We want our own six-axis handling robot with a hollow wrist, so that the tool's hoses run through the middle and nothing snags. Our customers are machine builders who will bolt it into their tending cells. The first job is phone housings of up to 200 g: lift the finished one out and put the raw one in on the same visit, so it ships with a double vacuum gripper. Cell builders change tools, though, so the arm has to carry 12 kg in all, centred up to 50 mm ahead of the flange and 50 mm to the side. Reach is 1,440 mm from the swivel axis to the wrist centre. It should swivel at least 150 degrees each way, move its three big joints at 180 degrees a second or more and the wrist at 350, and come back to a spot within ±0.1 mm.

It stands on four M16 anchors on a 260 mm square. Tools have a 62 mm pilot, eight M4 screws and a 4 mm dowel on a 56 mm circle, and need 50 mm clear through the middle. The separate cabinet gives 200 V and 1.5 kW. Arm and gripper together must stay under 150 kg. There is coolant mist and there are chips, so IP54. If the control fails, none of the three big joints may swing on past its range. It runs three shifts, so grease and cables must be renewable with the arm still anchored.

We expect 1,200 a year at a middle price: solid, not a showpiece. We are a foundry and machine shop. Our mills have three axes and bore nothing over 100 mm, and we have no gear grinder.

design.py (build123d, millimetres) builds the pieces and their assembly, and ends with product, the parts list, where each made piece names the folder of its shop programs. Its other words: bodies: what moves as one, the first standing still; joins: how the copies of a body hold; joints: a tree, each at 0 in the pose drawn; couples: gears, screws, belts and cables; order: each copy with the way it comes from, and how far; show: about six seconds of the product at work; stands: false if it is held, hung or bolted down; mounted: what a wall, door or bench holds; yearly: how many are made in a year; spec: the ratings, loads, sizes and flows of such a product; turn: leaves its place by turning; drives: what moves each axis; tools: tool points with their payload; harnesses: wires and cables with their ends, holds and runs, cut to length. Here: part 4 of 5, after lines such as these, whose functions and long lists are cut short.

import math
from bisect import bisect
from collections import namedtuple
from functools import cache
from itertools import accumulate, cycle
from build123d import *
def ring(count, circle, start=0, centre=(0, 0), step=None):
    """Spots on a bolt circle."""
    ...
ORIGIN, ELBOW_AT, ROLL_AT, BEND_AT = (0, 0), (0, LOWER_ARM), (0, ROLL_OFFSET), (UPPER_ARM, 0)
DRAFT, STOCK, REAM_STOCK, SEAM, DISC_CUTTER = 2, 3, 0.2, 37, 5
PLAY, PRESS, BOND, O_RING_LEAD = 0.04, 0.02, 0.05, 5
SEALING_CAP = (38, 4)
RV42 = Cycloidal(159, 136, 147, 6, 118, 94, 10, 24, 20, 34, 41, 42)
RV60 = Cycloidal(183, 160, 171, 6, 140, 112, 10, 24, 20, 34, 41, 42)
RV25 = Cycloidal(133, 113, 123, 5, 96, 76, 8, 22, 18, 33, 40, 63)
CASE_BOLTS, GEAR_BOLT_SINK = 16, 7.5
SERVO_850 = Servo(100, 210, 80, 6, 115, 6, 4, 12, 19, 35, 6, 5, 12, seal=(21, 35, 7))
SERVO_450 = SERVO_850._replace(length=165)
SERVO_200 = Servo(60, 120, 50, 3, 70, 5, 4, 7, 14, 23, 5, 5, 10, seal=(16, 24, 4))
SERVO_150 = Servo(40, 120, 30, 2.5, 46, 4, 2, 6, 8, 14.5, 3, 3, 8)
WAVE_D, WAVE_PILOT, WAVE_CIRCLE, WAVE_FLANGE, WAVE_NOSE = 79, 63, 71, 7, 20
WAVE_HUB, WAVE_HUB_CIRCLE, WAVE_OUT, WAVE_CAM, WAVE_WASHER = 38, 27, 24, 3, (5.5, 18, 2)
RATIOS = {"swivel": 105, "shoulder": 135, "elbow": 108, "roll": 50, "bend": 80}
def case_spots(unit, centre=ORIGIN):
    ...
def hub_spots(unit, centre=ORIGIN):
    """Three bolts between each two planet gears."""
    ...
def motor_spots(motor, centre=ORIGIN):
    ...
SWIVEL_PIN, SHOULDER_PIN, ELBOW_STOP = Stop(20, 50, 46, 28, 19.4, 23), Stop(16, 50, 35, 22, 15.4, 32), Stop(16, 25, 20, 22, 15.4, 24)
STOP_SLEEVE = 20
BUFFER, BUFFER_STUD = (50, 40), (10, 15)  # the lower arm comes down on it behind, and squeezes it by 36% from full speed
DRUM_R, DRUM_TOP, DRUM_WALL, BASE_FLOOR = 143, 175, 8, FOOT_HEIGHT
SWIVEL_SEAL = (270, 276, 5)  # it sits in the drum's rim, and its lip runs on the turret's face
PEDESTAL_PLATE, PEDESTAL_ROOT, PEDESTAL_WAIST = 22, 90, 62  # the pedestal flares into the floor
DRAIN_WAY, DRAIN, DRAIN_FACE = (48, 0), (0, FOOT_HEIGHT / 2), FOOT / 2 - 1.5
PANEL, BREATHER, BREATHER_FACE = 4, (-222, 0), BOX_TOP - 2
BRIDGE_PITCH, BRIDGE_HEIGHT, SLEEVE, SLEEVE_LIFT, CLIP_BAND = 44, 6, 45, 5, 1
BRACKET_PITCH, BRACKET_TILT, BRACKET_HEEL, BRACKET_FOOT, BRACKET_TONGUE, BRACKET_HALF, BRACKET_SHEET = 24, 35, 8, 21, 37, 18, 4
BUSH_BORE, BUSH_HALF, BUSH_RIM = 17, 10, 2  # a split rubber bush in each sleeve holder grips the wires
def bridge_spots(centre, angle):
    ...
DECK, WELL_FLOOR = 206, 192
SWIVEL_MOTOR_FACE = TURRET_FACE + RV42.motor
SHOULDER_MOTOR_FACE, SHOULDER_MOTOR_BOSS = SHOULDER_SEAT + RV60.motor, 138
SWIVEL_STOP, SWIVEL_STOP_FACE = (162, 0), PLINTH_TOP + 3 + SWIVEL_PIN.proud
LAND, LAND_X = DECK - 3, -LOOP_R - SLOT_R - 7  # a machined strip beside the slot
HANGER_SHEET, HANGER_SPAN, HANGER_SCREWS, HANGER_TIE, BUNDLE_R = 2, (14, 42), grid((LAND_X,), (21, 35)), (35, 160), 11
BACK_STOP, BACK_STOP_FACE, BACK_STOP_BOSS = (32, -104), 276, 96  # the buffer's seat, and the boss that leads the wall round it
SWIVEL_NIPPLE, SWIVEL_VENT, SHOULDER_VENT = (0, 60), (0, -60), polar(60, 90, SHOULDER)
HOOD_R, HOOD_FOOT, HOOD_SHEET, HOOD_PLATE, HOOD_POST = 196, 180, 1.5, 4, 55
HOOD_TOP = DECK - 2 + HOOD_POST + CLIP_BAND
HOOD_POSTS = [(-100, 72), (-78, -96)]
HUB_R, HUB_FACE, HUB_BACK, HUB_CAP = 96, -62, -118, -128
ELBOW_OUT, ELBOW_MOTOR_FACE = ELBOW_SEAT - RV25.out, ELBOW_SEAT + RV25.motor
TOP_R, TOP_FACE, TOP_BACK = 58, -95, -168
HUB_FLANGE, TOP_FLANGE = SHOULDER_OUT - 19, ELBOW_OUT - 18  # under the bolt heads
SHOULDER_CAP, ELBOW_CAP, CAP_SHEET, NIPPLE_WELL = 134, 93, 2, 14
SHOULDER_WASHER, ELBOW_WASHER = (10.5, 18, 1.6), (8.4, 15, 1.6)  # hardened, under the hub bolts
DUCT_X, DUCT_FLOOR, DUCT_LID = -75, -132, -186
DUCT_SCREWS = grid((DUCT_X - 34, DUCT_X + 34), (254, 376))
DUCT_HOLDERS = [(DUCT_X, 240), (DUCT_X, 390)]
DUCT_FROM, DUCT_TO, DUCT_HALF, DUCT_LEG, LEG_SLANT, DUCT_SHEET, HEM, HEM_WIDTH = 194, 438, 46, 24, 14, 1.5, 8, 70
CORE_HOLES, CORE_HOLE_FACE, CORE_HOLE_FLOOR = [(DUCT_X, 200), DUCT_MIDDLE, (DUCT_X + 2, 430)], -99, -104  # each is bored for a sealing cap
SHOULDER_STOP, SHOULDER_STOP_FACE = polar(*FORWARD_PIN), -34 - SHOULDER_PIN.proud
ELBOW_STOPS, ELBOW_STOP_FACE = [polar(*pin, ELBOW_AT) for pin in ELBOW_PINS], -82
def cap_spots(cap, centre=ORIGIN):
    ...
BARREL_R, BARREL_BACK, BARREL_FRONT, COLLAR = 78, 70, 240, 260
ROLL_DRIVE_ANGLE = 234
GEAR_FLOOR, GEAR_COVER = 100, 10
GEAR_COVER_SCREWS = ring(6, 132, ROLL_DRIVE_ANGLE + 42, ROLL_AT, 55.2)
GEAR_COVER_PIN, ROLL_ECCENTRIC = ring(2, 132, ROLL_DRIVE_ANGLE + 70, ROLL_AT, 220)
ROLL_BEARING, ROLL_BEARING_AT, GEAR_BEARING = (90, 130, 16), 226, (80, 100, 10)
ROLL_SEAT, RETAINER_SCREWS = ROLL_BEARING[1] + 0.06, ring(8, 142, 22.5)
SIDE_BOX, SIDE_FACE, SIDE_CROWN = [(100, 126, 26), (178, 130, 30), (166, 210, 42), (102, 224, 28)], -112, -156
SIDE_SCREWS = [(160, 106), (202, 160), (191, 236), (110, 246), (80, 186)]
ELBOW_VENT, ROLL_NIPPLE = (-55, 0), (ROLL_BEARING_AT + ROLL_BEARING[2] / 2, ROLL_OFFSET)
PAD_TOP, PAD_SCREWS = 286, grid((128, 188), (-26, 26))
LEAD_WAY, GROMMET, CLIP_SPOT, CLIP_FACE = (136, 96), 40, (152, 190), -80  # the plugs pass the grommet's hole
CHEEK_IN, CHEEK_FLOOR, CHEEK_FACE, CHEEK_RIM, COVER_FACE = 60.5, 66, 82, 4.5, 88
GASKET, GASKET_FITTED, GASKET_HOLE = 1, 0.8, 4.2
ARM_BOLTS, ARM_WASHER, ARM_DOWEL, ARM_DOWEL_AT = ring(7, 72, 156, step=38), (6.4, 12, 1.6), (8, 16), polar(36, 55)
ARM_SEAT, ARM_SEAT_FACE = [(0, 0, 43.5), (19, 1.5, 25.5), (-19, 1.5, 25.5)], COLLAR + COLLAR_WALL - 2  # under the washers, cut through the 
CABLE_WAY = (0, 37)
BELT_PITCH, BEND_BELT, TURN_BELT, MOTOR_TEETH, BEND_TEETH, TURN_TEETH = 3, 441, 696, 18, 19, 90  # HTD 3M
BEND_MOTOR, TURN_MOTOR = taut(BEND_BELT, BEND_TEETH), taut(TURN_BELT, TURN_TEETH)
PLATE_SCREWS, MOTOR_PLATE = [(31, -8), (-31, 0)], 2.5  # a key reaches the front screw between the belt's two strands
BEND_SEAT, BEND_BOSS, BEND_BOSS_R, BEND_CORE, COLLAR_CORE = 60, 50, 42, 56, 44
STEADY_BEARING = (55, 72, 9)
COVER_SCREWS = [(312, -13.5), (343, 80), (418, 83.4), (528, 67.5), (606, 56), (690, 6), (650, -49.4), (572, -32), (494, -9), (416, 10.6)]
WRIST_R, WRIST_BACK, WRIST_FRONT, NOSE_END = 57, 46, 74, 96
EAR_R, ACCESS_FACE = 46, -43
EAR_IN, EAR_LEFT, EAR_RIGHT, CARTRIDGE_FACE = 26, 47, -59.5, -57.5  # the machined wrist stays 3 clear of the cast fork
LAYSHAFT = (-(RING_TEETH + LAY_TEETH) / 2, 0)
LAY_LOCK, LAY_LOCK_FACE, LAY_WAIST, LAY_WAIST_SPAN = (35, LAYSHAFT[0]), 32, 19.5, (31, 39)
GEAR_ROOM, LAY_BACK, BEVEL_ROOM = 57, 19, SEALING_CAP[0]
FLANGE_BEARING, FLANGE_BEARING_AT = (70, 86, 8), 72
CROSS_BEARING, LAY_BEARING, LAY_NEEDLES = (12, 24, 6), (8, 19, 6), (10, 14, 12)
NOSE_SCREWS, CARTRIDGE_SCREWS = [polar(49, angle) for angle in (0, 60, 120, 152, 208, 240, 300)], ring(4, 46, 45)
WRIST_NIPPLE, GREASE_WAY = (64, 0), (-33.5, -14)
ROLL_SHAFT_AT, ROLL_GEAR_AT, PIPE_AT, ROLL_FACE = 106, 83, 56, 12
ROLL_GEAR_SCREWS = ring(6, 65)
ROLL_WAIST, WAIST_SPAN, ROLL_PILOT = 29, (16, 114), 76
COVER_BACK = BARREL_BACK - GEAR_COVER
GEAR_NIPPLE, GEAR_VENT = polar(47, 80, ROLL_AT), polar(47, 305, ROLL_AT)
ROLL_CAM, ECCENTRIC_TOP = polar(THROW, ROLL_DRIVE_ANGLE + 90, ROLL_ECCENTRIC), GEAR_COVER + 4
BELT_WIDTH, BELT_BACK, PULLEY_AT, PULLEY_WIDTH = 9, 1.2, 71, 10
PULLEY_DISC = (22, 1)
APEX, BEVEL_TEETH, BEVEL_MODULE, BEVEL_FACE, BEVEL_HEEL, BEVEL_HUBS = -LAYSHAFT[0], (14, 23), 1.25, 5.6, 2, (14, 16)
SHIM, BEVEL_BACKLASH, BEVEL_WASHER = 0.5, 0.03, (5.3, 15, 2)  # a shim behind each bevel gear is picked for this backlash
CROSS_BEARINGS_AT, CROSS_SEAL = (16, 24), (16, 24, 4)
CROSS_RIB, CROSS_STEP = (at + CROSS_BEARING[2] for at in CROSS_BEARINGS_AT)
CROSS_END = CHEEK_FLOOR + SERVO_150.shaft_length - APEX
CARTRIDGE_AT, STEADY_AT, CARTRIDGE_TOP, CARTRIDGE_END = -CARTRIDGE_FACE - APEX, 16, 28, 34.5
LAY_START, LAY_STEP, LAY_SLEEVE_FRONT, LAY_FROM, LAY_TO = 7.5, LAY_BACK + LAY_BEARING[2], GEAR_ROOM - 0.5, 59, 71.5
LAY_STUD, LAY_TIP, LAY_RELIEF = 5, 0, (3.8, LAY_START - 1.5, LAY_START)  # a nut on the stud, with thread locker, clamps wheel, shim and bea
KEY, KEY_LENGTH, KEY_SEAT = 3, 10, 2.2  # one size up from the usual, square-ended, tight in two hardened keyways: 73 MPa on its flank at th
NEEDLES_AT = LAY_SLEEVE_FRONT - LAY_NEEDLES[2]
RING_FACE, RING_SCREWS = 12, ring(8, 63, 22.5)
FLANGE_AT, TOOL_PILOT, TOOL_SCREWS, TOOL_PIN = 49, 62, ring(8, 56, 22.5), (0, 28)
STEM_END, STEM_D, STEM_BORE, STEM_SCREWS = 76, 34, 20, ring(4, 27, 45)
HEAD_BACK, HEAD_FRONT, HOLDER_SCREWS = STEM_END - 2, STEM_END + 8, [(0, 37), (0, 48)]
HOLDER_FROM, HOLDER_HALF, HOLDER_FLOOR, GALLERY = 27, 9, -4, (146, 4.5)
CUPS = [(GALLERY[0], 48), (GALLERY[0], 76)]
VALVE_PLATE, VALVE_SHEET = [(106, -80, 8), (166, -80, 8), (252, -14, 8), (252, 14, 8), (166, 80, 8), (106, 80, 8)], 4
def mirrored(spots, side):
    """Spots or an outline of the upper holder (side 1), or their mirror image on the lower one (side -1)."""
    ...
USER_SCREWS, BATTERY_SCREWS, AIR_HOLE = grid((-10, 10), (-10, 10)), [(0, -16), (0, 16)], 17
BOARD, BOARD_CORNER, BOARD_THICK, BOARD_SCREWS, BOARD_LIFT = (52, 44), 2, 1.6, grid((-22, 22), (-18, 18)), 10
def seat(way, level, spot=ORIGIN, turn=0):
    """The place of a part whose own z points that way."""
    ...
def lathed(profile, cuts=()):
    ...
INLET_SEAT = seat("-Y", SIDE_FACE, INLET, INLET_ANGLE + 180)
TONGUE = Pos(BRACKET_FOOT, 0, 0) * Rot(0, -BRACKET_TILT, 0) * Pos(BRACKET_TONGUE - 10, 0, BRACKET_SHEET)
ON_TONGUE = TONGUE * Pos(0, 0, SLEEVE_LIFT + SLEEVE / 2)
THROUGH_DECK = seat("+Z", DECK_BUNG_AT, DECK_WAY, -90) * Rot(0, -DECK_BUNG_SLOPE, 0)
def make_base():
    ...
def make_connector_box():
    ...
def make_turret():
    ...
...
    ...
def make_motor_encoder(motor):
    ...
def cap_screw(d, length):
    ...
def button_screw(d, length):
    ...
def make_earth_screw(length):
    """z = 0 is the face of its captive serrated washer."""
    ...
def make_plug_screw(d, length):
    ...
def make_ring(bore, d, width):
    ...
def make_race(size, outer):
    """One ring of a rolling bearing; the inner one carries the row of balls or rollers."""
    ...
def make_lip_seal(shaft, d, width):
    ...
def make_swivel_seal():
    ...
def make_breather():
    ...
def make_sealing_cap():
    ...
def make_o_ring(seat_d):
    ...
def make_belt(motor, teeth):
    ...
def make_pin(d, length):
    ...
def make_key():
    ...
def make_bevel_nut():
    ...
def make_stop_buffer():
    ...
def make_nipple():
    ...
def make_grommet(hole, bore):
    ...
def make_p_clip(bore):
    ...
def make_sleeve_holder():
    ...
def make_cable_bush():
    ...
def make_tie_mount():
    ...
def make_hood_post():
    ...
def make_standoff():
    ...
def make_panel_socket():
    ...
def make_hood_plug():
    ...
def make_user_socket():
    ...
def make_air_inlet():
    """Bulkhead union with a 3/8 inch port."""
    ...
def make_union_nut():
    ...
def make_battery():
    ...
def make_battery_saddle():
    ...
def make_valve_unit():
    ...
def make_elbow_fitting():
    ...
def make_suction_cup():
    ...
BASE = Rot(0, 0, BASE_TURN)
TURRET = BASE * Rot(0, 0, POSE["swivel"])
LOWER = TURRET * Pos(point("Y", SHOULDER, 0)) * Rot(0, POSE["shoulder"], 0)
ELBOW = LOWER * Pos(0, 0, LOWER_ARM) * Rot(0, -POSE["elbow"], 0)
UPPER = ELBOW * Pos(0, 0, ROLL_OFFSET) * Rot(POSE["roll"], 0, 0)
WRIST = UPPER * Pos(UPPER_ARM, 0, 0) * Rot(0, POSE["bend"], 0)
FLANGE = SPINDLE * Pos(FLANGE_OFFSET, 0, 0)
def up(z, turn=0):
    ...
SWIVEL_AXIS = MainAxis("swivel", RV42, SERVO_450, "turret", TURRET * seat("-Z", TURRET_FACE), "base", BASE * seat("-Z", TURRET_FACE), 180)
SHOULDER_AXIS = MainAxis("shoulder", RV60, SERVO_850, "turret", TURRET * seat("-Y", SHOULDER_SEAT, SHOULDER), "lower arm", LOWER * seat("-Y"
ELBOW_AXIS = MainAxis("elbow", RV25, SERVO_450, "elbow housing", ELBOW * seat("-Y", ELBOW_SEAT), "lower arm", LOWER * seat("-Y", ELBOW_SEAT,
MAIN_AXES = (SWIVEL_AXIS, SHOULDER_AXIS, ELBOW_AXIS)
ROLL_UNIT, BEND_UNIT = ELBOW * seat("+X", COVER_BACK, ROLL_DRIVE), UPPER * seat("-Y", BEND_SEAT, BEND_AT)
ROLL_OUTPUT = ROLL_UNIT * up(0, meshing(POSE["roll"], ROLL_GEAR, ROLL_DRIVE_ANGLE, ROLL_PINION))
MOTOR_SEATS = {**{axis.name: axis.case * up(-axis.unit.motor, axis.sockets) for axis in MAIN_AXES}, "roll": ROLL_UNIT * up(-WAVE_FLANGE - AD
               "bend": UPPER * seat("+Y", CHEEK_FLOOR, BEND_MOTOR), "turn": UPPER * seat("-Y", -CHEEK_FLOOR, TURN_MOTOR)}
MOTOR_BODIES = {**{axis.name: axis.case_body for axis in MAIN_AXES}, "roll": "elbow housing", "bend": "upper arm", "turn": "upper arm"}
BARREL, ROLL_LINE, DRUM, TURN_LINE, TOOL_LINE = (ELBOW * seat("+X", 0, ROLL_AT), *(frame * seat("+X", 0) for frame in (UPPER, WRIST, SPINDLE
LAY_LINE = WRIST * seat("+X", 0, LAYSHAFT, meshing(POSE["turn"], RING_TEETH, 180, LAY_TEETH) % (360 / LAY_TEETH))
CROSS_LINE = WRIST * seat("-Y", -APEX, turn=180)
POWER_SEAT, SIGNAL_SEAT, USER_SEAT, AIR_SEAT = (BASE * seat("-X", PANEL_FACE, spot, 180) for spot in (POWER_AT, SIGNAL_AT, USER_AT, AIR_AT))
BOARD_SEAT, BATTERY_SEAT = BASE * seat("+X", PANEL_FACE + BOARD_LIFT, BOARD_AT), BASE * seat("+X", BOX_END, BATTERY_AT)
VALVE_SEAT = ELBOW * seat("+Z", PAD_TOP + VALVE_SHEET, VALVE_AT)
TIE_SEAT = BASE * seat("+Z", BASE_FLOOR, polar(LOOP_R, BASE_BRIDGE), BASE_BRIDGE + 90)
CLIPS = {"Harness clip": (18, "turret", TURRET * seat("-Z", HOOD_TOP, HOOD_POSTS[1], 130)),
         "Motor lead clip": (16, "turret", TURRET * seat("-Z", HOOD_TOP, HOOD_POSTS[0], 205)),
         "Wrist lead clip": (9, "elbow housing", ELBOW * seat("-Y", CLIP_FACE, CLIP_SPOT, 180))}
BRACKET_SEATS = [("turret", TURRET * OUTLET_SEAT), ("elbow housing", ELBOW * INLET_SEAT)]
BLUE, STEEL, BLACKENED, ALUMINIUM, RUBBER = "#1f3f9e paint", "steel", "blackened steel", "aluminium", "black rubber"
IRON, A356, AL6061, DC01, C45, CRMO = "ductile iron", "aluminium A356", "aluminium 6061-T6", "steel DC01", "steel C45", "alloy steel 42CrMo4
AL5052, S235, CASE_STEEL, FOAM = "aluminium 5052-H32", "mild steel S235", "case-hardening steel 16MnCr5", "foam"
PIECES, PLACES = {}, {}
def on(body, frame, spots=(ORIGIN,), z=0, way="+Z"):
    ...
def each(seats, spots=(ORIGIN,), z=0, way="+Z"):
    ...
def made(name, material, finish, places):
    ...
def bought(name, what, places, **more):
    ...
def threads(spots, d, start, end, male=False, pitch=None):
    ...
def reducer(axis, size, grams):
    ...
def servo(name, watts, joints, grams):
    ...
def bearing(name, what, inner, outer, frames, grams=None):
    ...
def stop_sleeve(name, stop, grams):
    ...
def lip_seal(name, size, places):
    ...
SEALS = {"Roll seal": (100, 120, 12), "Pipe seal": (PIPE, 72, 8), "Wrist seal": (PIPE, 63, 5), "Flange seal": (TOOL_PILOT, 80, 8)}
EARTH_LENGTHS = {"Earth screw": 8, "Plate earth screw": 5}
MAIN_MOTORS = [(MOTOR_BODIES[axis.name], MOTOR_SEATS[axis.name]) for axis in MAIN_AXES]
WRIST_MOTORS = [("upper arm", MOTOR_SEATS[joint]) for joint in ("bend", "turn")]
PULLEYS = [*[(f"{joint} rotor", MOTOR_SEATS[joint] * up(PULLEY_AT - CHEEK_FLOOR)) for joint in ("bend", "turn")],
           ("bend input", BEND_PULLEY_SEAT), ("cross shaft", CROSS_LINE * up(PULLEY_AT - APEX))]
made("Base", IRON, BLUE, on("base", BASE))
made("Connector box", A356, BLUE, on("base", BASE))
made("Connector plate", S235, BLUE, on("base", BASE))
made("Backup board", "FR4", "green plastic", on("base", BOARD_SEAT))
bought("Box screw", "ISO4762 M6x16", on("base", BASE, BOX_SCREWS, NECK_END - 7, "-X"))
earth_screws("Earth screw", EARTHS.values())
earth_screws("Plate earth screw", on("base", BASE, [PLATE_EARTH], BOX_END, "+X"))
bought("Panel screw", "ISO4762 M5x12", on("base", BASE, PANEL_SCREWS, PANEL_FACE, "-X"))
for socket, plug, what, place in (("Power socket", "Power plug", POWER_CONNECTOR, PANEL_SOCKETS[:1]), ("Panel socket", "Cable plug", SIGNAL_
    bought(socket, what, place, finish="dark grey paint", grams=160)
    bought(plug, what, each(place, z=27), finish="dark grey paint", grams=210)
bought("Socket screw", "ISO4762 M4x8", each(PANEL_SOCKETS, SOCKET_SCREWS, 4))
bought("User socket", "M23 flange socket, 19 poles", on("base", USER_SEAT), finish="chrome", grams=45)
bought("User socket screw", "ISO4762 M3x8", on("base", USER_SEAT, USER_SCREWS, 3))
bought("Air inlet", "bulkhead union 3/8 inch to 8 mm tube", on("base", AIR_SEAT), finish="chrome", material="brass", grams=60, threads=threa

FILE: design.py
bought("Union nut", "bulkhead nut M16 x 1", on("base", AIR_SEAT, z=-PANEL, way="-Z"), finish="chrome", material="brass", grams=8, threads=threads([ORIGIN], 16, 0, 5, pitch=1))
bought("Board standoff", "STANDOFF M3x10", on("base", BOARD_SEAT, BOARD_SCREWS, -BOARD_LIFT))
bought("Board screw", "ISO4762 M3x6", on("base", BOARD_SEAT, BOARD_SCREWS, BOARD_THICK))
bought("Battery", "lithium battery pack 3.6 V 2.7 Ah, primary, fused, with lead", on("base", BATTERY_SEAT), finish="black plastic", grams=35)
bought("Battery saddle", "saddle clip for a 19 mm battery pack", on("base", BATTERY_SEAT), finish="white plastic", material="PA6", grams=4)
bought("Battery screw", "ISO4762 M3x6", on("base", BATTERY_SEAT, BATTERY_SCREWS, 3))
bought("Drain plug", "ISO4026 M10x10", on("base", BASE, [DRAIN], DRAIN_FACE, "+X"))
bought("Breather", "membrane vent M8, IP67", on("base", BASE, [BREATHER], BREATHER_FACE), finish="black plastic", material="PA6", grams=2,
       threads=threads([ORIGIN], 8, 0, -6, True))
bought("Swivel seal", "face lip seal NBR {} x {} x {}".format(*SWIVEL_SEAL), on("base", BASE, z=DRUM_TOP), finish=RUBBER, material="rubber NBR", grams=22)
bought("Tie mount", "screw-on cable tie mount 56 x 14", on("base", TIE_SEAT), finish="black plastic", material="PA6", grams=3)
bought("Tie mount screw", "ISO7380 M4x8", on("base", TIE_SEAT, bridge_spots(ORIGIN, 0), 1.8))

made("Turret", IRON, BLUE, on("turret", TURRET))
made("Hood top", S235, BLUE, on("turret", TURRET, z=HOOD_TOP))
made("Hood skirt", DC01, BLUE, on("turret", TURRET))
made("Sleeve bracket", S235, "zinc steel", BRACKET_SEATS)
made("Loop hanger", DC01, "zinc steel", on("turret", TURRET))
bought("Hanger screw", "ISO4762 M4x8", on("turret", TURRET, HANGER_SCREWS, LAND + HANGER_SHEET))
made("Deck bung", FOAM, RUBBER, on("turret", TURRET * THROUGH_DECK))
made("Spout bung", FOAM, RUBBER, on("elbow housing", ELBOW * INLET_SEAT * ON_TONGUE))
bought("Bracket screw", "ISO7380 M4x10", each(BRACKET_SEATS, ring(2, BRACKET_PITCH, 90), BRACKET_SHEET))
bought("Hood post", "hexagon spacer M6 x 55, male and female", on("turret", TURRET, HOOD_POSTS, DECK - 2), finish="zinc steel", material="steel", grams=37,
       threads=threads([ORIGIN], 6, 0, -8, True) + threads([ORIGIN], 6, HOOD_POST, HOOD_POST - 12))
bought("Hood screw", "ISO7380 M6x12", on("turret", TURRET, HOOD_POSTS, HOOD_TOP + HOOD_PLATE))
reducer(SWIVEL_AXIS, 42, 6300)
reducer(SHOULDER_AXIS, 60, 8900)
reducer(ELBOW_AXIS, 25, 3800)
servo("Shoulder motor", 850, ["shoulder"], 7200)
servo("Main motor", 450, ["swivel", "elbow"], 5200)
servo("Roll motor", 200, ["roll"], 1500)
servo("Wrist motor", 150, ["bend", "turn"], 800)
PIECES["Wrist motor housing"]["threads"] = threads(motor_spots(SERVO_150), 4, 0, -SERVO_150.flange)
bought("Motor O-ring", "ORING 77x2", each(MAIN_MOTORS, z=2.95), finish=RUBBER, material="rubber NBR")
bought("Motor bolt", "ISO4762 M6x20", each(MAIN_MOTORS, motor_spots(SERVO_850), -SERVO_850.flange, "-Z"))
bought("Main gear bolt", "ISO4762 M5x50", each(PLACES["Swivel reducer input gear"] + PLACES["Shoulder reducer input gear"], z=RV42.out - GEAR_BOLT_SINK))
bought("Elbow gear bolt", "ISO4762 M5x70", each(PLACES["Elbow reducer input gear"], z=RV25.out - GEAR_BOLT_SINK))
bought("Main case bolt", "ISO4762 M6x30", [place for a in MAIN_AXES[:2] for place in on("turret", a.case, case_spots(a.unit), a.unit.flange)])
bought("Swivel hub bolt", "ISO4762 M10x35", on("base", SWIVEL_AXIS.carrier, hub_spots(RV42), RV42.out + PEDESTAL_PLATE))
bought("Vent plug", "ISO4026 M6x8", on("turret", TURRET, [SWIVEL_VENT], SWIVEL_MOTOR_FACE) + on("turret", TURRET, [SHOULDER_VENT], SHOULDER_MOTOR_FACE, "+Y")
       + on("elbow housing", ELBOW, [ELBOW_VENT], ELBOW_MOTOR_FACE, "+Y") + on("elbow housing", ELBOW, [GEAR_VENT], COVER_BACK, "-X"))
bought("Stop buffer", "polyurethane buffer 95 Shore A, {} x {} with M{} stud".format(*BUFFER, BUFFER_STUD[0]), on("turret", TURRET, [BACK_STOP], BACK_STOP_FACE),
       finish=RUBBER, grams=130, threads=threads([ORIGIN], BUFFER_STUD[0], 0, -BUFFER_STUD[1], True))
made("Stop pin", CRMO, BLACKENED, on("turret", TURRET, [SWIVEL_STOP], SWIVEL_STOP_FACE + SWIVEL_PIN.sunk, "-Z"))
made("Shoulder stop pin", CRMO, BLACKENED, on("lower arm", LOWER, [SHOULDER_STOP], SHOULDER_STOP_FACE - SHOULDER_PIN.sunk, "+Y"))
bought("Elbow stop pin", f"hardened dowel pin ISO 8734 {ELBOW_STOP.pin} x {ELBOW_STOP.sunk + ELBOW_STOP.proud}",
       on("lower arm", LOWER, ELBOW_STOPS, ELBOW_STOP_FACE - ELBOW_STOP.sunk, "+Y"), finish=STEEL, material="bearing steel 100Cr6", grams=70)
stop_sleeve("Stop", SWIVEL_PIN, 8)
stop_sleeve("Shoulder stop", SHOULDER_PIN, 4)
stop_sleeve("Elbow stop", ELBOW_STOP, 4)

made("Lower arm", A356, BLUE, on("lower arm", LOWER))
made("Shoulder cap", DC01, BLUE, on("lower arm", LOWER, z=HUB_CAP + CAP_SHEET, way="-Y"))
made("Elbow cap", DC01, BLUE, on("lower arm", LOWER, [ELBOW_AT], TOP_BACK + CAP_SHEET, "-Y"))
bought("Cap screw", "ISO7380 M4x8", each(PLACES["Shoulder cap"], cap_spots(SHOULDER_CAP), CAP_SHEET) + each(PLACES["Elbow cap"], cap_spots(ELBOW_CAP), CAP_SHEET))
made("Harness cover", DC01, BLUE, on("lower arm", LOWER))
bought("Sleeve holder", "conduit holder with lid, 45 mm", [("lower arm", LOWER * seat("-Y", DUCT_FLOOR, spot, 90)) for spot in DUCT_HOLDERS]
       + [(body, frame * TONGUE) for body, frame in BRACKET_SEATS], finish="black plastic", material="PA6", grams=6)
bought("Sleeve holder screw", "ISO7380 M4x8", each(PLACES["Sleeve holder"], z=2))
bought("Cable bush", f"split rubber cable bush {SLEEVE} x {BUSH_BORE} x {2 * BUSH_HALF}",
       [(body, frame * seat("+X", 0, (0, SLEEVE_LIFT + SLEEVE / 2))) for body, frame in PLACES["Sleeve holder"]], finish=RUBBER, material="rubber NBR", grams=35)
bought("Harness cover screw", "ISO7380 M4x10", on("lower arm", LOWER, DUCT_SCREWS, DUCT_LID - DUCT_SHEET, "-Y"))
bought("Shoulder hub washer", "washer ISO 7092 M10, 300 HV", on("lower arm", LOWER, hub_spots(RV60), HUB_FLANGE, "-Y"), finish=STEEL, material="steel", grams=2.1)
bought("Elbow hub washer", "washer ISO 7092 M8, 300 HV", on("lower arm", LOWER, hub_spots(RV25, ELBOW_AT), TOP_FLANGE, "-Y"), finish=STEEL, material="steel", grams=1.5)
bought("Shoulder hub bolt", "ISO4762 M10x35", each(PLACES["Shoulder hub washer"], z=SHOULDER_WASHER[2]))
bought("Elbow hub bolt", "ISO4762 M8x35", each(PLACES["Elbow hub washer"], z=ELBOW_WASHER[2]))
bought("Grease nipple", "grease nipple DIN 71412 A M6", on("lower arm", LOWER, z=HUB_CAP + NIPPLE_WELL, way="-Y")
       + on("lower arm", LOWER, [ELBOW_AT], TOP_BACK + NIPPLE_WELL, "-Y") + on("elbow housing", ELBOW, [GEAR_NIPPLE], COVER_BACK, "-X")
       + on("wrist", WRIST, [WRIST_NIPPLE], WRIST_R + 4) + on("turret", TURRET, [SWIVEL_NIPPLE], SWIVEL_MOTOR_FACE)
       + on("elbow housing", ELBOW, [ROLL_NIPPLE], 1 - BARREL_R, "-Y"), finish="zinc steel", material="steel", grams=3, threads=threads([ORIGIN], 6, 0, -5.5, True))

made("Elbow housing", A356, BLUE, on("elbow housing", ELBOW))
made("Elbow cover", A356, BLUE, on("elbow housing", ELBOW))
made("Gear cover", AL6061, BLUE, on("elbow housing", ELBOW))
made("Motor adapter", AL6061, "black paint", on("elbow housing", MOTOR_SEATS["roll"]))
made("Roll retainer", AL6061, BLUE, on("elbow housing", BARREL, z=BARREL_FRONT))
made("Roll pinion", CRMO, BLACKENED, on("roll pinion", ROLL_OUTPUT, z=WAVE_OUT - 2))
made("Roll gear", CRMO, BLACKENED, on("upper arm", ROLL_LINE, z=ROLL_GEAR_AT))
made("Roll shaft", C45, BLACKENED, on("upper arm", ROLL_LINE, z=ROLL_SHAFT_AT))
made("Guide pipe", C45, BLACKENED, on("upper arm", ROLL_LINE, z=PIPE_AT))
made("Seal sleeve", C45, BLACKENED, on("upper arm", ROLL_LINE, z=ROLL_BEARING_AT + ROLL_BEARING[2]))
bought("Elbow case bolt", "ISO4762 M5x30", on("elbow housing", ELBOW_AXIS.case, case_spots(RV25), RV25.flange))
bought("Grommet", f"split grommet {GROMMET} x 15", on("elbow housing", ELBOW, [LEAD_WAY], ELBOW_MOTOR_FACE + STOCK, "+Y"), finish=RUBBER, material="rubber NBR", grams=8)
bought("Roll grommet", "split grommet 12 x 9", on("upper arm", ROLL_LINE, [CABLE_WAY], ROLL_SHAFT_AT + WAIST_SPAN[1], "-Z"), finish=RUBBER, material="rubber NBR", grams=1)
for name, (bore, body, frame) in CLIPS.items():
    bought(name, f"lined P-clip {bore} mm for M6", [(body, frame)], finish="zinc steel", material="steel", grams=round(bore / 3))
bought("Clip screw", "ISO7380 M6x8", each(PLACES["Wrist lead clip"], z=CLIP_BAND))
bought("Elbow cover screw", "ISO4762 M4x12", on("elbow housing", ELBOW, SIDE_SCREWS, SIDE_FACE - 4, "-Y"))
bought("Gear cover screw", "ISO4762 M5x20", on("elbow housing", ELBOW, GEAR_COVER_SCREWS, COVER_BACK, "-X"))
bought("Gear cover pin", "ISO2338 5x16", on("elbow housing", ELBOW, [GEAR_COVER_PIN], BARREL_BACK + 8, "-X"))
made("Roll eccentric", C45, BLACKENED, [("elbow housing", ELBOW * seat("-X", BARREL_BACK, ROLL_ECCENTRIC, 180 - ROLL_DRIVE_ANGLE))])
bought("Eccentric screw", "ISO4762 M4x30", each(PLACES["Roll eccentric"], z=ECCENTRIC_TOP))
bought("Retainer screw", "ISO4762 M5x20", on("elbow housing", BARREL, RETAINER_SCREWS, BARREL_FRONT + 12))
bought("Adapter screw", "ISO4762 M4x25", on("elbow housing", MOTOR_SEATS["roll"], ring(6, WAVE_CIRCLE, 30), 4.5, "-Z"))
bought("Roll motor screw", "ISO4762 M5x16", on("elbow housing", MOTOR_SEATS["roll"], motor_spots(SERVO_200), -SERVO_200.flange, "-Z"))
bought("Roll pinion screw", "ISO4762 M5x16", on("roll pinion", ROLL_OUTPUT, ring(6, WAVE_HUB_CIRCLE), WAVE_OUT + 7))
bought("Roll gear screw", "ISO4762 M5x35", on("upper arm", ROLL_LINE, ROLL_GEAR_SCREWS, ROLL_GEAR_AT - 3, "-Z"))
bearing("Roll bearing", "sealed crossed roller bearing 90 x 130 x 16, with grease groove", "upper arm", "elbow housing", [BARREL * up(ROLL_BEARING_AT)], 750)
bearing("Gear bearing", "sealed ball bearing 6816, 80 x 100 x 10", "upper arm", "elbow housing", [BARREL * up(GEAR_FLOOR)], 150)
for name, kind, case, output, source in (("Roll", "with hollow input", ROLL_UNIT, ("roll pinion", ROLL_OUTPUT), "roll rotor"),
                                         ("Bend", "with input shaft", BEND_UNIT, ("wrist", WRIST * seat("-Y", BEND_SEAT)), "bend input")):
    what, looks = f"strain wave reducer size 17, 1:{RATIOS[name.lower()]}, crossed roller output, {kind}", {"finish": STEEL, "material": "steel"}
    bought(f"{name} circular spline", what, on(MOTOR_BODIES[name.lower()], case), grams=430, **looks)
    bought(f"{name} flexspline", what, [output], grams=190, threads=threads(ring(6, WAVE_HUB_CIRCLE), 5, WAVE_OUT, WAVE_OUT - 11), **looks)
    bought(f"{name} wave generator", what, on(source, case), grams=70, **looks)
PIECES["Bend wave generator"]["threads"] = threads([ORIGIN], 3, -20.5, -12.5)
bought("Generator washer", "large washer ISO 7094 M5", on("roll rotor", ROLL_UNIT, z=WAVE_CAM), finish="zinc steel", material="steel", grams=3.6)
bought("Generator screw", "ISO7380 M5x10", each(PLACES["Generator washer"], z=WAVE_WASHER[2]))

made("Upper arm", A356, BLUE, on("upper arm", UPPER))
made("Left cover", A356, BLUE, on("upper arm", UPPER * Pos(0, GASKET_FITTED, 0)))
made("Right cover", A356, BLUE, on("upper arm", UPPER * Pos(0, -GASKET_FITTED, 0)))
made("Cover gasket", "rubber NBR", RUBBER, [("upper arm", UPPER * seat("-Y", y)) for y in (CHEEK_FACE + GASKET, -CHEEK_FACE)])
made("Motor plate", DC01, "zinc steel", each(WRIST_MOTORS[:1], z=MOTOR_PLATE, way="-Z") + WRIST_MOTORS[1:])
made("Motor pulley", AL6061, ALUMINIUM, PULLEYS[:2])
made("Bend pulley", AL6061, ALUMINIUM, PULLEYS[2:3])
made("Turn pulley", AL6061, ALUMINIUM, PULLEYS[3:])
made("Pulley disc", DC01, "zinc steel", each(PULLEYS, z=PULLEY_WIDTH))
bought("Pulley screw", "ISO7380 M3x8", each(PULLEYS, z=PULLEY_WIDTH + PULLEY_DISC[1]))
bought("Bend belt", f"toothed belt HTD {BEND_BELT}-3M-9", on("upper arm", UPPER * Pos(0, PULLEY_AT + 5.2, 0)), finish=RUBBER, material="rubber CR", grams=10)
bought("Turn belt", f"toothed belt HTD {TURN_BELT}-3M-9", on("upper arm", UPPER * Pos(0, -PULLEY_AT - 5.2, 0)), finish=RUBBER, material="rubber CR", grams=16)
bought("Upper arm dowel", "ISO2338 {}x{}".format(*ARM_DOWEL), on("upper arm", ROLL_LINE, [ARM_DOWEL_AT], COLLAR + 4 - ARM_DOWEL[1] / 2))
bought("Upper arm washer", "washer ISO 7089 M6, 300 HV", on("upper arm", ROLL_LINE, ARM_BOLTS, ARM_SEAT_FACE), finish=STEEL, material="steel", grams=1)
bought("Upper arm bolt", "ISO4762 M6x30", each(PLACES["Upper arm washer"], z=ARM_WASHER[2]))
bought("Wrist motor screw", "ISO7380 M4x8", each(WRIST_MOTORS, motor_spots(SERVO_150), MOTOR_PLATE))
bought("Motor plate screw", "ISO7380 M4x10", each(WRIST_MOTORS[:1], mirrored(PLATE_SCREWS, -1), MOTOR_PLATE) + each(WRIST_MOTORS[1:], PLATE_SCREWS, MOTOR_PLATE))
bought("Bend unit screw", "ISO7380 M4x16", on("upper arm", BEND_UNIT, ring(6, WAVE_CIRCLE, 30), -WAVE_FLANGE, "-Z"))
bought("Side cover screw", "ISO7380 M4x10",
       each(PLACES["Left cover"], COVER_SCREWS, COVER_FACE - 3, "+Y") + each(PLACES["Right cover"], COVER_SCREWS, 3 - COVER_FACE, "-Y"))

made("Wrist body", A356, BLUE, on("wrist", WRIST))
made("Wrist nose", AL6061, BLUE, on("wrist", DRUM, z=WRIST_FRONT))
made("Cartridge", C45, BLACKENED, on("wrist", CROSS_LINE))
made("Seal collar", C45, BLACKENED, PULLEYS[3:])

# A gear works cuts, case-hardens and grinds the bevels as a matched pair; the shop has no bevel generator
bought("Bevel pinion", f"ground Zerol bevel pinion shaft, module {BEVEL_MODULE}, {BEVEL_TEETH[0]} teeth, 60 HRC", on("cross shaft", CROSS_LINE),
       finish=STEEL, material="steel", grams=23, threads=threads([ORIGIN], 3, CROSS_END, CROSS_END - 8))
bought("Bevel wheel", f"ground Zerol bevel gear, module {BEVEL_MODULE}, {BEVEL_TEETH[1]} teeth, 60 HRC", on("layshaft", LAY_LINE), finish=STEEL, material="steel", grams=21)
made("Layshaft", CASE_STEEL, BLACKENED, on("layshaft", LAY_LINE))
made("Layshaft sleeve", CRMO, BLACKENED, on("wrist", DRUM, [LAYSHAFT]))
made("Ring gear", CRMO, BLACKENED, on("flange", TURN_LINE, z=FLANGE_BEARING_AT - RING_FACE))
made("Tool flange", C45, BLACKENED, on("flange", TURN_LINE, z=FLANGE_AT))
bought("Wheel key", f"parallel key DIN 6885 B {KEY} x {KEY} x {KEY_LENGTH}", on("layshaft", LAY_LINE, [(KEY_SEAT, 0)], LAY_START), finish=STEEL, material="steel", grams=0.7)
SHIMS = {"Pinion shim": (12, 18, SHIM), "Wheel shim": (8, 14, SHIM), "Bearing spacer": (12, 18, CROSS_BEARINGS_AT[1] - CROSS_RIB)}
for (name, size), places in zip(SHIMS.items(), (on("cross shaft", CROSS_LINE, z=CROSS_BEARINGS_AT[0] - SHIM), on("layshaft", LAY_LINE, z=LAY_BACK - SHIM),
                                                on("cross shaft", CROSS_LINE, z=CROSS_RIB))):
    bought(name, "shim washer DIN 988 {} x {} x {}".format(*size), places, finish=STEEL, material="steel", grams=size[2])
bought("Bevel washer", "thick washer DIN 7349 M5", on("layshaft", LAY_LINE, z=bevel_front(*BEVEL_TEETH[::-1]), way="-Z"), finish="zinc steel", material="steel", grams=2.4)
bought("Bevel nut", f"ISO4032 M{LAY_STUD}", each(PLACES["Bevel washer"], z=BEVEL_WASHER[2]))
bought("Sleeve set screw", "ISO4026 M6x20", on("wrist", WRIST, [LAY_LOCK], LAY_WAIST / 2 + 20))
bought("Access plug", "ISO4026 M16x12", on("wrist", WRIST, [LAYSHAFT], ACCESS_FACE, "-X"))
bought("Wrist screw", "ISO4762 M5x12", on("wrist", WRIST, ring(6, WAVE_HUB_CIRCLE), EAR_IN + 5, "-Y"))
bought("Sealing cap", "end cap seal {} x {}, NBR on a steel shell".format(*SEALING_CAP),
       on("wrist", WRIST, z=-EAR_IN, way="-Y") + on("lower arm", LOWER, CORE_HOLES, CORE_HOLE_FLOOR + SEALING_CAP[1], "-Y"), finish=RUBBER, material="rubber NBR", grams=8)
bought("Cartridge screw", "ISO4762 M3x20", on("wrist", CROSS_LINE, CARTRIDGE_SCREWS, CARTRIDGE_TOP))
bought("Ring gear screw", "ISO7380 M3x16", on("flange", TURN_LINE, RING_SCREWS, FLANGE_BEARING_AT - RING_FACE, "-Z"))
bought("Nose screw", "ISO4762 M4x25", on("wrist", DRUM, NOSE_SCREWS, NOSE_END - 5))
bearing("Steady bearing", "sealed ball bearing 6811, 55 x 72 x 9", "wrist", "upper arm", [CROSS_LINE * up(STEADY_AT)], 84)
bearing("Cross shaft bearing", "angular contact ball bearing 7901 A, 12 x 24 x 6", "cross shaft", "wrist", [CROSS_LINE * up(z) for z in CROSS_BEARINGS_AT], 11)
bearing("Layshaft bearing", "BEARING 698", "layshaft", "wrist", [LAY_LINE * up(LAY_BACK)])
bought("Needle bearing", "drawn cup needle bearing HK1012, 10 x 14 x 12", on("wrist", LAY_LINE, z=NEEDLES_AT), finish=STEEL, material="steel", grams=5)
lip_seal("Cross shaft seal", CROSS_SEAL, on("wrist", CROSS_LINE, z=CARTRIDGE_END, way="-Z"))
bearing("Flange bearing", "crossed roller bearing 70 x 86 x 8", "flange", "wrist", [DRUM * up(FLANGE_BEARING_AT)], 100)
lip_seal("Roll seal", SEALS["Roll seal"], on("elbow housing", BARREL, z=BARREL_FRONT + 16, way="-Z"))
lip_seal("Pipe seal", SEALS["Pipe seal"], on("elbow housing", BARREL, z=COVER_BACK))
lip_seal("Wrist seal", SEALS["Wrist seal"], on("wrist", DRUM, z=GEAR_ROOM - 7))
lip_seal("Flange seal", SEALS["Flange seal"], on("wrist", DRUM, z=WRIST_FRONT + 20.5, way="-Z"))

made("Gripper stem", AL6061, ALUMINIUM, on("flange", TOOL_LINE))
made("Gripper head", AL6061, ALUMINIUM, on("flange", FLANGE))
made("Upper holder", AL6061, ALUMINIUM, on("flange", FLANGE))
made("Lower holder", AL6061, ALUMINIUM, on("flange", FLANGE))
made("Valve plate", AL5052, ALUMINIUM, on("elbow housing", ELBOW, z=PAD_TOP))
bought("Tool screw", "ISO4762 M4x16", on("flange", TOOL_LINE, TOOL_SCREWS, 8))
bought("Tool pin", "ISO2338 4x10", on("flange", TOOL_LINE, [TOOL_PIN], -5))
bought("Head screw", "ISO7380 M4x16", on("flange", TOOL_LINE, STEM_SCREWS, HEAD_FRONT))
bought("Holder screw", "ISO4762 M4x20", on("flange", FLANGE, HOLDER_SCREWS + mirrored(HOLDER_SCREWS, -1), HEAD_BACK, "-X"))
bought("Suction cup", "flat suction cup 22 mm with M5 stud", on("flange", FLANGE, CUPS + mirrored(CUPS, -1), HOLDER_FLOOR, "-Y"), finish="white plastic", grams=4,
       threads=threads([ORIGIN], 5, 0, -4.5, True))
bought("Hose fitting", "push-in elbow fitting M5 to 6 mm tube", on("flange", FLANGE, [GALLERY], HOLDER_FROM, "-Z") + on("flange", FLANGE, [GALLERY], -HOLDER_FROM),
       finish="#1e62b8 plastic", grams=7, threads=threads([ORIGIN], 5, 0, -4, True))
bought("Valve unit", "twin vacuum ejector with 24 V solenoid valves", on("elbow housing", VALVE_SEAT), finish="light grey plastic", grams=260)
bought("Valve screw", "ISO4762 M4x8", on("elbow housing", VALVE_SEAT, ring(2, 96, 90), 4))
bought("Pad screw", "ISO4762 M6x12", on("elbow housing", ELBOW, PAD_SCREWS, PAD_TOP + VALVE_SHEET))


def copies(name, shape):
    return [place * shape for _, place in PLACES[name]]


def screws(name):
    standard, size = PIECES[name]["bought"].split(" M")
    return copies(name, {"ISO4762": cap_screw, "ISO7380": button_screw, "ISO4026": make_plug_screw}[standard](*map(int, size.split("x"))))


if __name__ == "__main__":
    assembly = Compound(children=[
        *copies("Base", make_base()),  # Base
        *copies("Connector box", make_connector_box()),  # Connector box
        *copies("Connector plate", make_connector_plate()),  # Connector plate
        *copies("Backup board", make_backup_board()),  # Backup board
        *screws("Box screw"),  # Box screw
        *copies("Earth screw", make_earth_screw(EARTH_LENGTHS["Earth screw"])),  # Earth screw
        *copies("Plate earth screw", make_earth_screw(EARTH_LENGTHS["Plate earth screw"])),  # Plate earth screw
        *screws("Panel screw"),  # Panel screw
        *copies("Panel socket", make_panel_socket()),  # Panel socket
        *copies("Cable plug", make_hood_plug()),  # Cable plug
        *copies("Power socket", make_panel_socket()),  # Power socket
        *copies("Power plug", make_hood_plug()),  # Power plug
        *screws("Socket screw"),  # Socket screw
        *copies("User socket", make_user_socket()),  # User socket
        *screws("User socket screw"),  # User socket screw
        *copies("Air inlet", make_air_inlet()),  # Air inlet
        *copies("Union nut", make_union_nut()),  # Union nut
        *copies("Board standoff", make_standoff()),  # Board standoff
        *screws("Board screw"),  # Board screw
        *copies("Battery", make_battery()),  # Battery
        *copies("Battery saddle", make_battery_saddle()),  # Battery saddle
        *screws("Battery screw"),  # Battery screw
        *screws("Drain plug"),  # Drain plug
        *copies("Tie mount", make_tie_mount()),  # Tie mount
        *screws("Tie mount screw"),  # Tie mount screw
        *copies("Breather", make_breather()),  # Breather
        *copies("Swivel seal", make_swivel_seal()),  # Swivel seal
        *copies("Turret", make_turret()),  # Turret
        *copies("Loop hanger", make_loop_hanger()),  # Loop hanger
        *screws("Hanger screw"),  # Hanger screw
        *copies("Deck bung", make_deck_bung()),  # Deck bung
        *copies("Spout bung", make_spout_bung()),  # Spout bung
        *copies("Hood top", make_hood_top()),  # Hood top
        *copies("Hood skirt", make_hood_skirt()),  # Hood skirt
        *copies("Sleeve bracket", make_sleeve_bracket()),  # Sleeve bracket
        *screws("Bracket screw"),  # Bracket screw
        *copies("Hood post", make_hood_post()),  # Hood post
        *screws("Hood screw"),  # Hood screw
        *copies("Swivel reducer case", make_reducer_case(RV42)),  # Swivel reducer case
        *copies("Swivel reducer carrier", make_reducer_carrier(RV42)),  # Swivel reducer carrier
        *copies("Swivel reducer disc", make_cycloid_disc(RV42)),  # Swivel reducer disc
        *copies("Swivel reducer crank", make_reducer_crank(RV42)),  # Swivel reducer crank
        *copies("Swivel reducer bearing", make_ring(RV42.hub - 10, RV42.pilot - 10, 10)),  # Swivel reducer bearing
        *copies("Swivel reducer input gear", make_input_gear(RV42)),  # Swivel reducer input gear
        *copies("Swivel reducer seal", make_lip_seal(RV42.hub, RV42.pilot - 10, 7)),  # Swivel reducer seal
        *copies("Swivel reducer O-ring", make_o_ring(RV42.pilot)),  # Swivel reducer O-ring
        *copies("Shoulder reducer case", make_reducer_case(RV60)),  # Shoulder reducer case
        *copies("Shoulder reducer carrier", make_reducer_carrier(RV60)),  # Shoulder reducer carrier
        *copies("Shoulder reducer disc", make_cycloid_disc(RV60)),  # Shoulder reducer disc
        *copies("Shoulder reducer crank", make_reducer_crank(RV60)),  # Shoulder reducer crank
        *copies("Shoulder reducer bearing", make_ring(RV60.hub - 10, RV60.pilot - 10, 10)),  # Shoulder reducer bearing
        *copies("Shoulder reducer input gear", make_input_gear(RV60)),  # Shoulder reducer input gear
        *copies("Shoulder reducer seal", make_lip_seal(RV60.hub, RV60.pilot - 10, 7)),  # Shoulder reducer seal
        *copies("Shoulder reducer O-ring", make_o_ring(RV60.pilot)),  # Shoulder reducer O-ring
        *copies("Elbow reducer case", make_reducer_case(RV25)),  # Elbow reducer case
        *copies("Elbow reducer carrier", make_reducer_carrier(RV25)),  # Elbow reducer carrier
        *copies("Elbow reducer disc", make_cycloid_disc(RV25)),  # Elbow reducer disc
        *copies("Elbow reducer crank", make_reducer_crank(RV25)),  # Elbow reducer crank
        *copies("Elbow reducer bearing", make_ring(RV25.hub - 10, RV25.pilot - 10, 10)),  # Elbow reducer bearing
        *copies("Elbow reducer input gear", make_input_gear(RV25)),  # Elbow reducer input gear
        *copies("Elbow reducer seal", make_lip_seal(RV25.hub, RV25.pilot - 10, 7)),  # Elbow reducer seal
        *copies("Elbow reducer O-ring", make_o_ring(RV25.pilot)),  # Elbow reducer O-ring
        *copies("Shoulder motor housing", make_motor_housing(SERVO_850)),  # Shoulder motor housing
        *copies("Shoulder motor stator", make_motor_stator(SERVO_850)),  # Shoulder motor stator
        *copies("Shoulder motor brake", make_motor_brake(SERVO_850)),  # Shoulder motor brake
        *copies("Shoulder motor encoder", make_motor_encoder(SERVO_850)),  # Shoulder motor encoder
        *copies("Shoulder motor rotor", make_motor_rotor(SERVO_850)),  # Shoulder motor rotor
        *copies("Shoulder motor bearing", make_motor_bearing(SERVO_850)),  # Shoulder motor bearing
        *copies("Shoulder motor seal", make_lip_seal(*SERVO_850.seal)),  # Shoulder motor seal
        *copies("Main motor housing", make_motor_housing(SERVO_450)),  # Main motor housing
        *copies("Main motor stator", make_motor_stator(SERVO_450)),  # Main motor stator
        *copies("Main motor brake", make_motor_brake(SERVO_450)),  # Main motor brake
        *copies("Main motor encoder", make_motor_encoder(SERVO_450)),  # Main motor encoder
        *copies("Main motor rotor", make_motor_rotor(SERVO_450)),  # Main motor rotor
        *copies("Main motor bearing", make_motor_bearing(SERVO_450)),  # Main motor bearing
        *copies("Main motor seal", make_lip_seal(*SERVO_450.seal)),  # Main motor seal
        *copies("Roll motor housing", make_motor_housing(SERVO_200)),  # Roll motor housing
        *copies("Roll motor stator", make_motor_stator(SERVO_200)),  # Roll motor stator
        *copies("Roll motor brake", make_motor_brake(SERVO_200)),  # Roll motor brake
        *copies("Roll motor encoder", make_motor_encoder(SERVO_200)),  # Roll motor encoder
        *copies("Roll motor rotor", make_motor_rotor(SERVO_200)),  # Roll motor rotor
        *copies("Roll motor bearing", make_motor_bearing(SERVO_200)),  # Roll motor bearing
        *copies("Roll motor seal", make_lip_seal(*SERVO_200.seal)),  # Roll motor seal
        *copies("Wrist motor housing", make_motor_housing(SERVO_150)),  # Wrist motor housing
        *copies("Wrist motor stator", make_motor_stator(SERVO_150)),  # Wrist motor stator
        *copies("Wrist motor brake", make_motor_brake(SERVO_150)),  # Wrist motor brake
        *copies("Wrist motor encoder", make_motor_encoder(SERVO_150)),  # Wrist motor encoder
        *copies("Wrist motor rotor", make_motor_rotor(SERVO_150)),  # Wrist motor rotor
        *copies("Wrist motor bearing", make_motor_bearing(SERVO_150)),  # Wrist motor bearing
        *copies("Motor O-ring", make_o_ring(SERVO_850.pilot)),  # Motor O-ring
        *screws("Motor bolt"),  # Motor bolt
        *screws("Main gear bolt"),  # Main gear bolt
        *screws("Elbow gear bolt"),  # Elbow gear bolt
        *screws("Main case bolt"),  # Main case bolt
        *screws("Swivel hub bolt"),  # Swivel hub bolt
        *screws("Vent plug"),  # Vent plug
        *copies("Stop buffer", make_stop_buffer()),  # Stop buffer
        *copies("Stop sleeve", make_ring(SWIVEL_PIN.bore, SWIVEL_PIN.sleeve, STOP_SLEEVE)),  # Stop sleeve
        *copies("Stop pin", make_stop_pin()),  # Stop pin
        *copies("Shoulder stop sleeve", make_ring(SHOULDER_PIN.bore, SHOULDER_PIN.sleeve, STOP_SLEEVE)),  # Shoulder stop sleeve
        *copies("Shoulder stop pin", make_shoulder_stop_pin()),  # Shoulder stop pin
        *copies("Elbow stop sleeve", make_ring(ELBOW_STOP.bore, ELBOW_STOP.sleeve, STOP_SLEEVE)),  # Elbow stop sleeve
        *copies("Elbow stop pin", lathed(stop_profile(ELBOW_STOP))),  # Elbow stop pin
        *copies("Lower arm", make_lower_arm()),  # Lower arm
        *copies("Shoulder cap", make_shoulder_cap()),  # Shoulder cap
        *copies("Elbow cap", make_elbow_cap()),  # Elbow cap
        *screws("Cap screw"),  # Cap screw
        *copies("Harness cover", make_harness_cover()),  # Harness cover
        *copies("Sleeve holder", make_sleeve_holder()),  # Sleeve holder
        *screws("Sleeve holder screw"),  # Sleeve holder screw
        *copies("Cable bush", make_cable_bush()),  # Cable bush
        *screws("Harness cover screw"),  # Harness cover screw
        *copies("Shoulder hub washer", make_ring(*SHOULDER_WASHER)),  # Shoulder hub washer
        *copies("Elbow hub washer", make_ring(*ELBOW_WASHER)),  # Elbow hub washer
        *screws("Shoulder hub bolt"),  # Shoulder hub bolt
        *screws("Elbow hub bolt"),  # Elbow hub bolt
        *copies("Grease nipple", make_nipple()),  # Grease nipple
        *copies("Elbow housing", make_elbow_housing()),  # Elbow housing
        *copies("Elbow cover", make_elbow_cover()),  # Elbow cover
        *copies("Gear cover", make_gear_cover()),  # Gear cover
        *copies("Motor adapter", make_motor_adapter()),  # Motor adapter
        *copies("Roll retainer", make_roll_retainer()),  # Roll retainer
        *copies("Roll pinion", make_roll_pinion()),  # Roll pinion
        *copies("Roll gear", make_roll_gear()),  # Roll gear
        *copies("Roll shaft", make_roll_shaft()),  # Roll shaft
        *copies("Guide pipe", make_guide_pipe()),  # Guide pipe
        *copies("Seal sleeve", make_seal_sleeve()),  # Seal sleeve
        *screws("Elbow case bolt"),  # Elbow case bolt
        *copies("Grommet", make_grommet(GROMMET, 15)),  # Grommet
        *copies("Roll grommet", make_grommet(12, 9)),  # Roll grommet
        *copies("Harness clip", make_p_clip(CLIPS["Harness clip"][0])),  # Harness clip
        *copies("Motor lead clip", make_p_clip(CLIPS["Motor lead clip"][0])),  # Motor lead clip
        *copies("Wrist lead clip", make_p_clip(CLIPS["Wrist lead clip"][0])),  # Wrist lead clip
        *screws("Clip screw"),  # Clip screw
        *screws("Elbow cover screw"),  # Elbow cover screw
        *screws("Gear cover screw"),  # Gear cover screw
        *copies("Gear cover pin", make_pin(5, 16)),  # Gear cover pin
        *copies("Roll eccentric", make_roll_eccentric()),  # Roll eccentric
        *screws("Eccentric screw"),  # Eccentric screw
        *screws("Retainer screw"),  # Retainer screw
        *screws("Adapter screw"),  # Adapter screw
        *screws("Roll motor screw"),  # Roll motor screw
        *screws("Roll pinion screw"),  # Roll pinion screw
        *screws("Roll gear screw"),  # Roll gear screw
        *copies("Roll bearing inner ring", make_race(ROLL_BEARING, outer=False)),  # Roll bearing inner ring

        *copies("Roll bearing outer ring", make_race(ROLL_BEARING, outer=True)),  # Roll bearing outer ring
        *copies("Gear bearing inner ring", make_race(GEAR_BEARING, outer=False)),  # Gear bearing inner ring
        *copies("Gear bearing outer ring", make_race(GEAR_BEARING, outer=True)),  # Gear bearing outer ring
        *copies("Roll circular spline", make_wave_case(45)),  # Roll circular spline
        *copies("Roll flexspline", make_flexspline()),  # Roll flexspline
        *copies("Roll wave generator", make_wave_generator(own_shaft=False)),  # Roll wave generator
        *copies("Generator washer", make_ring(*WAVE_WASHER)),  # Generator washer
        *screws("Generator screw"),  # Generator screw
        *copies("Bend circular spline", make_wave_case(20)),  # Bend circular spline
        *copies("Bend flexspline", make_flexspline()),  # Bend flexspline
        *copies("Bend wave generator", make_wave_generator(own_shaft=True)),  # Bend wave generator
        *copies("Upper arm", make_upper_arm()),  # Upper arm
        *copies("Left cover", make_left_cover()),  # Left cover
        *copies("Right cover", make_right_cover()),  # Right cover
        *copies("Cover gasket", make_cover_gasket()),  # Cover gasket
        *copies("Motor plate", make_motor_plate()),  # Motor plate
        *copies("Motor pulley", make_motor_pulley()),  # Motor pulley
        *copies("Bend pulley", make_bend_pulley()),  # Bend pulley
        *copies("Turn pulley", make_turn_pulley()),  # Turn pulley
        *copies("Pulley disc", make_pulley_disc()),  # Pulley disc
        *screws("Pulley screw"),  # Pulley screw
        *copies("Bend belt", make_belt(BEND_MOTOR, BEND_TEETH)),  # Bend belt
        *copies("Turn belt", make_belt(TURN_MOTOR, TURN_TEETH)),  # Turn belt
        *copies("Upper arm dowel", make_pin(*ARM_DOWEL)),  # Upper arm dowel
        *copies("Upper arm washer", make_ring(*ARM_WASHER)),  # Upper arm washer
        *screws("Upper arm bolt"),  # Upper arm bolt
        *screws("Wrist motor screw"),  # Wrist motor screw
        *screws("Motor plate screw"),  # Motor plate screw
        *screws("Bend unit screw"),  # Bend unit screw
        *screws("Side cover screw"),  # Side cover screw
        *copies("Wrist body", make_wrist_body()),  # Wrist body
        *copies("Wrist nose", make_wrist_nose()),  # Wrist nose
        *copies("Cartridge", make_cartridge()),  # Cartridge
        *copies("Seal collar", make_seal_collar()),  # Seal collar
        *copies("Bevel pinion", make_bevel_pinion()),  # Bevel pinion
        *copies("Bevel wheel", make_bevel_wheel()),  # Bevel wheel
        *copies("Layshaft", make_layshaft()),  # Layshaft
        *copies("Layshaft sleeve", make_layshaft_sleeve()),  # Layshaft sleeve
        *copies("Ring gear", make_ring_gear()),  # Ring gear
        *copies("Tool flange", make_tool_flange()),  # Tool flange
        *copies("Wheel key", make_key()),  # Wheel key
        *copies("Pinion shim", make_ring(*SHIMS["Pinion shim"])),  # Pinion shim
        *copies("Wheel shim", make_ring(*SHIMS["Wheel shim"])),  # Wheel shim
        *copies("Bearing spacer", make_ring(*SHIMS["Bearing spacer"])),  # Bearing spacer
        *copies("Bevel washer", make_ring(*BEVEL_WASHER)),  # Bevel washer
        *copies("Bevel nut", make_bevel_nut()),  # Bevel nut
        *screws("Access plug"),  # Access plug
        *screws("Wrist screw"),  # Wrist screw
        *copies("Sealing cap", make_sealing_cap()),  # Sealing cap
        *screws("Cartridge screw"),  # Cartridge screw
        *screws("Sleeve set screw"),  # Sleeve set screw
        *screws("Ring gear screw"),  # Ring gear screw
        *screws("Nose screw"),  # Nose screw
        *copies("Steady bearing inner ring", make_race(STEADY_BEARING, outer=False)),  # Steady bearing inner ring
        *copies("Steady bearing outer ring", make_race(STEADY_BEARING, outer=True)),  # Steady bearing outer ring
        *copies("Cross shaft bearing inner ring", make_race(CROSS_BEARING, outer=False)),  # Cross shaft bearing inner ring
        *copies("Cross shaft bearing outer ring", make_race(CROSS_BEARING, outer=True)),  # Cross shaft bearing outer ring
        *copies("Layshaft bearing inner ring", make_race(LAY_BEARING, outer=False)),  # Layshaft bearing inner ring
        *copies("Layshaft bearing outer ring", make_race(LAY_BEARING, outer=True)),  # Layshaft bearing outer ring
        *copies("Needle bearing", make_ring(LAY_NEEDLES[0] + PLAY / 2, *LAY_NEEDLES[1:])),  # Needle bearing
        *copies("Cross shaft seal", make_lip_seal(*CROSS_SEAL)),  # Cross shaft seal
        *copies("Flange bearing inner ring", make_race(FLANGE_BEARING, outer=False)),  # Flange bearing inner ring
        *copies("Flange bearing outer ring", make_race(FLANGE_BEARING, outer=True)),  # Flange bearing outer ring
        *copies("Roll seal", make_lip_seal(*SEALS["Roll seal"])),  # Roll seal
        *copies("Pipe seal", make_lip_seal(*SEALS["Pipe seal"])),  # Pipe seal
        *copies("Wrist seal", make_lip_seal(*SEALS["Wrist seal"])),  # Wrist seal
        *copies("Flange seal", make_lip_seal(*SEALS["Flange seal"])),  # Flange seal
        *copies("Gripper stem", make_gripper_stem()),  # Gripper stem
        *copies("Gripper head", make_gripper_head()),  # Gripper head
        *copies("Upper holder", make_upper_holder()),  # Upper holder
        *copies("Lower holder", make_lower_holder()),  # Lower holder
        *copies("Valve plate", make_valve_plate()),  # Valve plate
        *screws("Tool screw"),  # Tool screw
        *copies("Tool pin", make_pin(4, 10)),  # Tool pin
        *screws("Head screw"),  # Head screw
        *screws("Holder screw"),  # Holder screw
        *copies("Suction cup", make_suction_cup()),  # Suction cup
        *copies("Hose fitting", make_elbow_fitting()),  # Hose fitting
        *copies("Valve unit", make_valve_unit()),  # Valve unit
        *screws("Valve screw"),  # Valve screw
        *screws("Pad screw"),  # Pad screw
    ])


# ---------------------------------------------------------------- joints, drives and order of assembly

def at(frame, x=0, y=0, z=0):
    return [round(v, 3) for v in (frame * Pos(x, y, z)).position]


def along(frame, x=0, y=0, z=0):
    return [round(v, 7) for v in ((frame * Pos(x, y, z)).position - frame.position).normalized()]


def named(name, part=0, of=1):
    """The copies of a piece, or one of several equal lots of them."""
    count = len(PLACES[name]) // of
    return [f"{name}-{k + 1}" for k in range(part * count, (part + 1) * count)]


def unit_parts(name, number=0, of=1):
    """The copies that make up one bought motor or reducer."""
    parts = [piece for piece in PIECES if piece.startswith(name) and PIECES[piece]["bought"].startswith(("AC servo", "two-stage"))]
    parts = [piece for piece in parts if not piece.endswith("input gear")]  # it comes loose, and goes on the motor's shaft
    return [copy for piece in parts for copy in named(piece)[number::of]]


def rings(name, number=1):
    return [f"{name} inner ring-{number}", f"{name} outer ring-{number}"]


def put(what, frame=None, travel=0, way=(0, 0, 1)):
    """A step of the order; the copies come along the frame's z, from behind if travel is negative."""
    step = {"put": [what] if isinstance(what, str) else what}
    return {**step, "from": along(frame, *(v * travel for v in way)), "travel": abs(travel)} if travel else step


def led(copy, *moves):
    """A step in several straight moves, from the copy's place outward."""
    return {"put": [copy], "path": [[length * v for v in along(frame, *way)] for frame, length, way in moves]}


def fit(name, part=0, of=1, travel=70):
    lot = named(name, part, of)
    return put(lot, PLACES[name][part * len(lot)][1], travel)


def one(name, k, travel=70):
    return fit(name, k, len(PLACES[name]), travel)


def group(name, *steps):
    return {"group": name, "steps": list(steps)}


def own_bolts(kind, k, travel=70):
    """Swivel and shoulder share their bolts; the elbow has its own."""
    return fit(f"Main {kind} bolt", k, 2, travel) if k < 2 else fit(f"Elbow {kind} bolt", travel=travel)


def motor_steps(name, number, of, k):
    joint = MAIN_AXES[k].name
    return [group(f"{joint} motor", put(unit_parts(name, number, of)), fit("Motor O-ring", k, 3), fit(f"{joint.title()} reducer input gear"), own_bolts("gear", k, 90)),
            put(f"@{joint} motor", MOTOR_SEATS[joint], -200), fit("Motor bolt", k, 3, 220), one("Vent plug", k, 220)]
